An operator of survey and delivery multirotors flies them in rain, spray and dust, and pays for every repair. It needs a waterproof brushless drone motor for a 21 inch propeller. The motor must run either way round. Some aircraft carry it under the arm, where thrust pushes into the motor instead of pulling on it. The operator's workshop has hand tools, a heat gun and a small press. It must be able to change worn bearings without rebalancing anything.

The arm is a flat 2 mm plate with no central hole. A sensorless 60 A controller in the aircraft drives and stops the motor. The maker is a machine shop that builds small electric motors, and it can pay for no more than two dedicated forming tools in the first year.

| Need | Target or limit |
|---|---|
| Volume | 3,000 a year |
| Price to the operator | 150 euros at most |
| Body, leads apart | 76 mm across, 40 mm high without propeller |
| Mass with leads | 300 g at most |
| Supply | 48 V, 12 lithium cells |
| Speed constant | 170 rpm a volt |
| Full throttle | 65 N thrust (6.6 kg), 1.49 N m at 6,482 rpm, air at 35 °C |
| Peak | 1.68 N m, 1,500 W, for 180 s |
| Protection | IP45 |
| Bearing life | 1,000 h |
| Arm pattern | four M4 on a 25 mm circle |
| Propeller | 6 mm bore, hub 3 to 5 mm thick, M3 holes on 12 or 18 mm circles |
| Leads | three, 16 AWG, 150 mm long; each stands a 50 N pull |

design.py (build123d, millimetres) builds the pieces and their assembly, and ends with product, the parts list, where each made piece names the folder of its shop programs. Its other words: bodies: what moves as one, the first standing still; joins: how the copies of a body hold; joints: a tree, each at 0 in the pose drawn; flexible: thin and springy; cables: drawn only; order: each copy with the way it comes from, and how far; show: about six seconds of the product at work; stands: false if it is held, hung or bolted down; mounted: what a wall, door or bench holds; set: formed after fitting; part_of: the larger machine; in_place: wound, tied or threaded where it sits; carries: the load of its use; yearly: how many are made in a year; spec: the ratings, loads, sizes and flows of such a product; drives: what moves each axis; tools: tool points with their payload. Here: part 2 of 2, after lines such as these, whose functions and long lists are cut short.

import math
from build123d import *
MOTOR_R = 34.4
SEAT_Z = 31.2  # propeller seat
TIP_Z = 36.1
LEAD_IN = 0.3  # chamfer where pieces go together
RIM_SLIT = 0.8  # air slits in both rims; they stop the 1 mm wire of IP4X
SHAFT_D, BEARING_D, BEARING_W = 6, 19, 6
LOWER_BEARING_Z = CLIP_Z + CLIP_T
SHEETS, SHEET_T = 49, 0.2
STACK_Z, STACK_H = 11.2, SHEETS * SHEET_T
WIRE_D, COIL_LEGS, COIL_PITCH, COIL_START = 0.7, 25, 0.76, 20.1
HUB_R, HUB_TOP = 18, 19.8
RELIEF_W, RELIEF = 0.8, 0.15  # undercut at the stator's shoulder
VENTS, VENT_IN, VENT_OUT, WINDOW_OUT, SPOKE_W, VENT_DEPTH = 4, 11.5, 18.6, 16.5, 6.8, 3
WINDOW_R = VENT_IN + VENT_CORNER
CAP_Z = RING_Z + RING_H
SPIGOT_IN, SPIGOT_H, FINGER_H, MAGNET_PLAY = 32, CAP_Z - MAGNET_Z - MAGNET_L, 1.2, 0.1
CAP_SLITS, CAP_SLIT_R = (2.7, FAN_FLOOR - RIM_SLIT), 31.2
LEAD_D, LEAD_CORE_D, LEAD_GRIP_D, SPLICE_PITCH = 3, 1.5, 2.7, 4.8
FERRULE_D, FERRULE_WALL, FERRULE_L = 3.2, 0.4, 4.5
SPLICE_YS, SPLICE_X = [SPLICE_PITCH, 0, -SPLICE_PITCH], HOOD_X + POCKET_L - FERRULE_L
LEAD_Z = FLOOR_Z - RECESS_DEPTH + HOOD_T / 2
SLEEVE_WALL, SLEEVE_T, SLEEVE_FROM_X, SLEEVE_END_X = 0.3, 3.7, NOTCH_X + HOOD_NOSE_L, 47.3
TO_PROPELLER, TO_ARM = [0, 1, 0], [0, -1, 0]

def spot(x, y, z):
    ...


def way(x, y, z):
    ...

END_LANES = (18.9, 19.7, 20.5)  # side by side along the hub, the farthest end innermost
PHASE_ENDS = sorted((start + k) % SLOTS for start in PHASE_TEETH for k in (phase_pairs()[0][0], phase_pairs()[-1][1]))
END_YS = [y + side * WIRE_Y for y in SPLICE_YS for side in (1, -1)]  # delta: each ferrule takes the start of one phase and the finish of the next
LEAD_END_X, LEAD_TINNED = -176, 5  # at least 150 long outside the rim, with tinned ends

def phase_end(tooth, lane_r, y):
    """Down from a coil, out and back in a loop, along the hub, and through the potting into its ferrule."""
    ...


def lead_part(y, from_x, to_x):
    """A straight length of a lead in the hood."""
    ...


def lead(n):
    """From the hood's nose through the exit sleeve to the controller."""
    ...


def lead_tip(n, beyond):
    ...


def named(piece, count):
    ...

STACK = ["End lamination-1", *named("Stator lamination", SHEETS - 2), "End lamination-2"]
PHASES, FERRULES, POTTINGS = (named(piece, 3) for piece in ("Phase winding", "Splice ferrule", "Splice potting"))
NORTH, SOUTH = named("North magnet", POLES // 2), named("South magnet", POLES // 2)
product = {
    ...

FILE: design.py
    "joins": [
        ["Bearing outer ring-1", "Base-1", "press"],  # with retaining compound, which keeps it from creeping when the base is hot
        *[[ring, "Shaft-1", "press"] for ring in named("Bearing inner ring", 2)],  # a push fit on h5 journals, clamped endwise by the end screw
        *[[lower, upper, "glue"] for lower, upper in zip(STACK, STACK[1:])],
        *[[sheet, "Base-1", "glue"] for sheet in STACK[math.ceil(RELIEF_W / SHEET_T):int((HUB_TOP - LEAD_IN - STACK_Z) / SHEET_T)]],
        ["Key pin-1", "Base-1", "glue"],
        *[[copy, STACK[SHEETS // 2], "glue"] for copy in PHASES],  # varnish bonds each coil to the whole stack
        *[[copy, potting, "glue"] for ferrule, potting in zip(FERRULES, POTTINGS) for copy in (ferrule, "Splice hood-1")],
        *[["Splice hood-1", copy, "glue"] for copy in ("Base-1", "Exit sleeve-1")],
        *[["Sealant-1", copy, "glue"] for copy in ("Base-1", "Exit sleeve-1")],
        ["Shaft-1", "Bell cap-1", "press"],  # with retaining compound
        ["Bell cap-1", "Rotor ring-1", "press"],  # also bonded, and keyed by the magnets between the cap's fingers
        *[[copy, "Rotor ring-1", "glue"] for copy in [*NORTH, *SOUTH, "Ring putty-1"]],
        ["Cap putty-1", "Bell cap-1", "glue"],
        ["Circlip-1", "Shaft-1", "snap"],
        ["End screw-1", "Shaft-1", "glue"],  # medium threadlocker, which a key undoes
    ],
    "joints": [{"name": "rotor", "type": "hinge", "on": "stator", "moves": "rotor", "at": spot(0, 0, LOWER_BEARING_Z + BEARING_W), "axis": TO_PROPELLER}],
    # Rated is full throttle in the propeller's wash: 1.49 N m at 6,482 rpm takes 27 A in the leads and 24.7 A from the battery.
    "drives": [{"joint": "rotor", "by": [STACK[SHEETS // 2], NORTH[0]], "rated": 1.49, "peak": 1.68, "speed": 6482 * 6, "brake": False}],
    "tools": [{"on": "Bell cap-1", "at": spot(0, 0, SEAT_Z), "payload_kg": 6.6}],
    "carries": [{"on": ["Bell cap-1"], "newtons": 65, "way": TO_PROPELLER}],
    # Supply: one rail, 48 V from 12 lithium cells, switched by a 60 A sensorless controller in the aircraft, which also stops the motor.
    # Motor: three phases in delta, 27 A at full throttle and 30 A peak, by three 16 AWG silicone leads, each to its own splice.
    # The motor has no brake, encoder, sensor or board; its fan is part of the bell cap.
    "cables": [
        *[{"d": LEAD_D, "finish": "#f26722 rubber", "through": lead(n)} for n in range(3)],
        *[{"d": LEAD_GRIP_D, "finish": "#f26722 rubber", "through": lead_part(y, SPLICE_X + FERRULE_L, SLEEVE_FROM_X)} for y in SPLICE_YS],  # as squeezed
        *[{"d": LEAD_CORE_D, "finish": "tin", "through": lead_part(y, SPLICE_X, SPLICE_X + FERRULE_L)} for y in SPLICE_YS],
        *[{"d": LEAD_CORE_D, "finish": "tin", "through": [lead_tip(n, 0), lead_tip(n, LEAD_TINNED)]} for n in range(3)],
        *[{"d": WIRE_D, "finish": "copper", "through": phase_end(*end)} for end in zip(PHASE_ENDS, END_LANES[::-1] + END_LANES, END_YS)],
    ],
    "order": [
        {"put": ["Base-1"]},
        {"put": ["Bearing outer ring-1", "Bearing inner ring-1"], "from": TO_ARM, "travel": 12},
        {"put": ["Bearing spacer-1"], "from": TO_PROPELLER, "travel": 12},
        {"put": ["Wave washer-1"], "from": TO_PROPELLER, "travel": 10},
        {"put": ["Bearing outer ring-2", "Bearing inner ring-2"], "from": TO_PROPELLER, "travel": 10},
        {"put": ["Key pin-1"], "from": TO_PROPELLER, "travel": 12},
        {"group": "wound core", "steps": [
            {"put": STACK[:1]},
            *[{"put": [sheet], "from": TO_PROPELLER, "travel": 2} for sheet in STACK[1:]],
            *[{"put": [phase], "in_place": "wound"} for phase in PHASES]]},
        {"group": "splices", "steps": [  # made on the bench beside the wound core, with the leads already through the hood
            {"put": FERRULES},
            {"put": ["Splice hood-1"], "from": way(1, 0, 0), "travel": 8},
            {"put": POTTINGS, "in_place": "poured"}]},
        # A fixture holds the core above the hub. The leads drop through the open bay, and the hood follows nose first until its lugs meet the rim.
        {"put": ["@splices"], "path": [list(Vector(way(*heading)) * travel) for heading, travel in (((0, 0, 1), 0.5), ((-1, 0, 0), 2), ((0, 0, 1), 18))]},
        {"put": ["Exit sleeve-1"], "from": way(1, 0, 0), "travel": 10},
        {"put": ["Sealant-1"], "in_place": "poured"},
        {"put": ["@wound core"], "from": TO_PROPELLER, "travel": 20},
        {"group": "bell", "steps": [
            {"put": ["Bell cap-1"]},
            {"put": ["Shaft-1"], "from": TO_PROPELLER, "travel": 30},
            {"put": ["Rotor ring-1"], "from": TO_ARM, "travel": 22},
            {"put": NORTH, "from": TO_ARM, "travel": 20},
            {"put": SOUTH, "from": TO_ARM, "travel": 20},
            {"put": ["Ring putty-1", "Cap putty-1"], "in_place": "poured"}]},  # on the balancing machine
        {"put": ["@bell"], "from": TO_PROPELLER, "travel": 25},
        {"put": ["Circlip-1"], "from": TO_ARM, "travel": 6},  # with the bell held down against the wave washer
        {"put": ["End washer-1"], "from": TO_ARM, "travel": 6},
        {"put": ["End screw-1"], "from": TO_ARM, "travel": 10},
        {"put": ["Propeller cover-1"], "from": TO_PROPELLER, "travel": 8},
        {"put": named("Cover screw", 2), "from": TO_PROPELLER, "travel": 14},
    ],
    "show": [{"move": {"rotor": 120}, "seconds": 1.5}, {"move": {"rotor": 1200}, "seconds": 3, "steady": True}, {"move": {"rotor": 1440}, "seconds": 1.5}],
    "spec": {
        "grams": 270, "volts": 48, "watts": 1500, "ip": 45, "size": [None, TIP_Z, 2 * MOTOR_R],
        "flows": [{"of": "air", "bar": 0, "in": spot(WINDOW_R, 0, VENT_DEPTH + 2), "out": spot(SPIGOT_IN + 1, 0, CAP_Z + CAP_SLITS[0] + RIM_SLIT / 2)}],
        "mates": [["Base-1", "PCD 25"], ["Bell cap-1", "PCD 12"], ["Bell cap-1", "PCD 18"]],
        "loads": [{"on": "Bell cap-1", "newtons": 65, "way": TO_PROPELLER, "at": spot(0, 0, SEAT_Z)}, {"joint": "rotor", "newton_metres": 1.68},
                  {"on": "Splice hood-1", "newtons": 50, "way": way(1, 0, 0), "at": spot(SPLICE_X + FERRULE_L, 0, LEAD_Z)}],
    },
}
